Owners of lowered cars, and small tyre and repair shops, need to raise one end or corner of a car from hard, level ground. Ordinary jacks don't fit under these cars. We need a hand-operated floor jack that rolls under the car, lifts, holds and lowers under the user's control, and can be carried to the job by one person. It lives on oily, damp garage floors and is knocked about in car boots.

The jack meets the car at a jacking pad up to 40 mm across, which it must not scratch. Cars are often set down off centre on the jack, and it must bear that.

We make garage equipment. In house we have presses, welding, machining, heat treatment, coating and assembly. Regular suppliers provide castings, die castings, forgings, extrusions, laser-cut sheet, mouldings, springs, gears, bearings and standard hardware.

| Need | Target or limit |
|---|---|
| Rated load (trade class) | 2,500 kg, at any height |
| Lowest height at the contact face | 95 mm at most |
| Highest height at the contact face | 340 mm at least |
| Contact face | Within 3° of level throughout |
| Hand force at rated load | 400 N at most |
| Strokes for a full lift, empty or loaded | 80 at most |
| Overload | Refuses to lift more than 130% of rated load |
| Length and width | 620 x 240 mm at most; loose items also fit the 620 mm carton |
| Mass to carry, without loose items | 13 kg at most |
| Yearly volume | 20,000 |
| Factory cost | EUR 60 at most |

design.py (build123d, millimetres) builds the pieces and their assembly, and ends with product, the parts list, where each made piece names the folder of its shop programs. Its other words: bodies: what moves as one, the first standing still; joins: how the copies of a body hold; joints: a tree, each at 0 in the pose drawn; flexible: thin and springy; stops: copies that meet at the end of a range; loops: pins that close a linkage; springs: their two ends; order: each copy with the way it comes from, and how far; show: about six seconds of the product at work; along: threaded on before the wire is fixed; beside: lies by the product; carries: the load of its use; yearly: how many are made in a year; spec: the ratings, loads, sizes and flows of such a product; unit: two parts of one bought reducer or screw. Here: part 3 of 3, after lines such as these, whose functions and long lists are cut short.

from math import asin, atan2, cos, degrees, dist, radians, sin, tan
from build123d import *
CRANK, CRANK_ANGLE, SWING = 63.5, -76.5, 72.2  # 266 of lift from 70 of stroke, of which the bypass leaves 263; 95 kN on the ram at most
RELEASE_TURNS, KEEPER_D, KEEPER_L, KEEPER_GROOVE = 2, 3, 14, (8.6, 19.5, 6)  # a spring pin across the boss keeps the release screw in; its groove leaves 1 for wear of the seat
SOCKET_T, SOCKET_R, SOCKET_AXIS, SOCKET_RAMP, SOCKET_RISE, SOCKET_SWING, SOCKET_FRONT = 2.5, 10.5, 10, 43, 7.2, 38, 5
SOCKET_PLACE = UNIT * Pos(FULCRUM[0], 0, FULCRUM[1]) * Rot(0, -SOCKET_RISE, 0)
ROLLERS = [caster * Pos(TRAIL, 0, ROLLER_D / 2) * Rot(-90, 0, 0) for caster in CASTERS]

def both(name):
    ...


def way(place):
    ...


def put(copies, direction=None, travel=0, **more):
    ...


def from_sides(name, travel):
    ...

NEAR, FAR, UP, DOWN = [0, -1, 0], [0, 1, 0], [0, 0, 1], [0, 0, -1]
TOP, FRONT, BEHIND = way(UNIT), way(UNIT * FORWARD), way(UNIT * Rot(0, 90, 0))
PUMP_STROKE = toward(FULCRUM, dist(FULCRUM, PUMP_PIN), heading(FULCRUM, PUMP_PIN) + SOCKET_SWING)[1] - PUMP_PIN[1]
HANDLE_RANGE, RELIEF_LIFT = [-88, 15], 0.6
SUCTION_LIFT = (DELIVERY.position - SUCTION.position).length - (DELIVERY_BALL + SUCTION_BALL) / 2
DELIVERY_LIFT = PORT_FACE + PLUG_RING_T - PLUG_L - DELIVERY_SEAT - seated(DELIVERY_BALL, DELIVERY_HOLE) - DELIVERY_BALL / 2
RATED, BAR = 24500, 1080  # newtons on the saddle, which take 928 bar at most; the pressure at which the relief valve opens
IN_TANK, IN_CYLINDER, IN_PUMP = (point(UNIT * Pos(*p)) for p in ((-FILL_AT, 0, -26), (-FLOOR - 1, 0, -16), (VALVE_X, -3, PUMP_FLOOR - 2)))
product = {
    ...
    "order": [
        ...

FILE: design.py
        {"group": "arm", "steps": [put("Pivot tube-1"), put("@cheek 1", NEAR, 30), put("@cheek 2", FAR, 30), put("Nose plate-1", UP, 30), put("Belly plate-1", DOWN, 20),
                                   put("Arm back-1", [-0.5, 0, 0.866], 40)]},
        {"group": "head", "steps": [put("Carrier-1"), put("Saddle seat-1", UP, 20), put("Saddle-1", UP, 25), put("Saddle pin-1", UP, 30), put("Saddle clip-1", DOWN, 60), put("Pad-1", UP, 25)]},
        {"group": "socket", "steps": [put("Near socket half-1"), put("Far socket half-1", FAR, 20)]},
        {"group": "ram", "steps": [put("Ram-1"), *[put(copy, BEHIND, 20) for copy in ("Piston back-up ring-1", "Piston seal-1", "Piston clip-1")]]},
        {"group": "plunger", "steps": [put("Plunger-1"), put("Plunger back-up ring-1", in_place="opened"), put("Plunger seal-1", in_place="opened")]},  # O-rings are stretched on
        {"group": "top nut", "steps": [put("Top nut-1"), put("Rod seal-1", FRONT, 20), put("Neck gasket-1", BEHIND, 20)]},
        {"group": "release", "steps": [put("Release screw-1"), put("Release pin-1", FRONT, 25), put("Screw seal-1", in_place="opened")]},
        {"group": "relief screw", "steps": [put("Relief screw-1"), put("Screw seal-2", in_place="opened")]},

        {"group": "works", "steps": [
            put("Base-1"), put("Gallery ball-1", NEAR, 15), put("Gallery screw-1", NEAR, 15),
            *[put(copy, TOP, 45) for copy in ("Suction ball-1", "Delivery ball-1", "Plug seal-1", "Valve plug-1", "Barrel seal-1", "Pump barrel-1", "Release ball-1", "@release", "@plunger")],
            *[put(copy, FAR, 45) for copy in ("Release keeper-1", "Relief ball-1", "Ball guide-1", "Relief spring-1", "@relief screw")],
            *[put(copy, FRONT, 160) for copy in ("Cylinder seal-1", "Cylinder-1", "@ram", "Reservoir gasket-1", "Reservoir-1", "@top nut")],
            put("Fill plug-1", TOP, 15), put("@socket", way(SOCKET_PLACE * Rot(0, 30, 0)), 60), put(both("Socket pin"), NEAR, 40), put(both("Socket clip"), FAR, 30),
            # here the unit is filled and bled, and its relief screw is set against a gauge, before the far plate covers it; the oil is not listed
            put("@arm", FRONT, 60), *from_sides("Spring anchor", 20), put("Ram pin-1", NEAR, 70), *from_sides("Ram pin clip", 10),
            put("@head", [-1, 0, 0], 80), put("Tip pin-1", NEAR, 70), put(both("Tip pin clip"), [-1, 0, 0], 50),
            put("Link pin-1", NEAR, 80), *from_sides("Link", 15), *from_sides("Link clip", 10)]},
        put("@far side"), put(["Rear shaft-1", "Pivot shaft-1", "Front axle-1"], NEAR, 70), put("Return spring-2", NEAR, 40), put("@works", NEAR, 110),
        put("Return spring-1", NEAR, 40), put("@near side", NEAR, 60), put(both("Stud clip"), DOWN, 100),
        put(both("Cross rod"), NEAR, 110), *from_sides("Rear nut", 25),
        put("Cover-1", path=[[-8.5, 0, 2], [0, 0, 50]]), *from_sides("Cover screw", 15),
        *from_sides("Pivot washer", 10), put("Carry handle-1", UP, 60), put("Arm bolt-1", FAR, 125), put("Collar nut-1", NEAR, 25),
        *from_sides("Front wheel", 50), *from_sides("Washer", 30), *from_sides("Spring washer", 25), *from_sides("Wheel nut", 25),
        *[{"group": f"caster {i}", "steps": [put(f"Caster fork-{i}"), put(f"Caster stem-{i}", UP, 20), put(f"Stem washer-{i}", DOWN, 40), put(f"Caster wheel-{i}", DOWN, 50),
                                             put(f"Caster rivet-{i}", way(place * Rot(180, 0, 0)), 40), put(f"Thrust bearing-{i}", UP, 30)]} for i, place in enumerate(ROLLERS, 1)],
        put("@caster 1", DOWN, 50), put("@caster 2", DOWN, 50), put(both("Caster nut"), UP, 20),
        {"group": "lever", "steps": [put("Lever-1"), put("Grip-1", [1, 0, 0], 110)]}, put("@lever", FAR, 30),
    ],
    "show": [*[move for height in (SWING / 3, 2 * SWING / 3, SWING) for move in ({"move": {"socket": SOCKET_SWING}, "seconds": 0.5}, {"move": {"socket": 0, "lift": height}, "seconds": 0.8})],
             {"move": {"release": 360}, "seconds": 0.7}, {"move": {"lift": 0}, "seconds": 1.5}, {"move": {"release": 0}, "seconds": 0.4}],
    "carries": [{"on": ["Saddle-1", "Pad-1"], "newtons": RATED}],

    "spec": {
        "size": [555, None, None], "grams": 14400,
        "work": [{"drive": "ram", "by": "fluid", "out": "lift", "travel": SWING}, {"drive": "socket", "by": "arm", "out": "plunger", "travel": PUMP_STROKE}],
        "loads": [{"in": "Cylinder-1", "bar": BAR}, {"in": "Pump barrel-1", "bar": BAR}],
        "flows": [{"of": "hydraulic oil", "bar": 1, "in": IN_TANK, "out": IN_PUMP, "open": {"suction valve": SUCTION_LIFT}, "shut": {"suction valve": 0}, "bore": 2},
                  {"of": "hydraulic oil", "bar": BAR, "in": IN_PUMP, "out": IN_CYLINDER, "open": {"delivery valve": DELIVERY_LIFT}, "shut": {"delivery valve": 0}, "bore": 1},
                  {"of": "hydraulic oil", "bar": BAR, "in": IN_CYLINDER, "out": IN_TANK, "open": {"release": 360 * RELEASE_TURNS, "release valve": RELEASE_TURNS},
                   "shut": {"release": 0, "release valve": 0}, "bore": 1},
                  {"of": "hydraulic oil", "bar": BAR, "in": IN_PUMP, "out": IN_TANK, "open": {"relief valve": RELIEF_LIFT}, "shut": {"relief valve": 0}, "bore": 0.5}],
    },
}
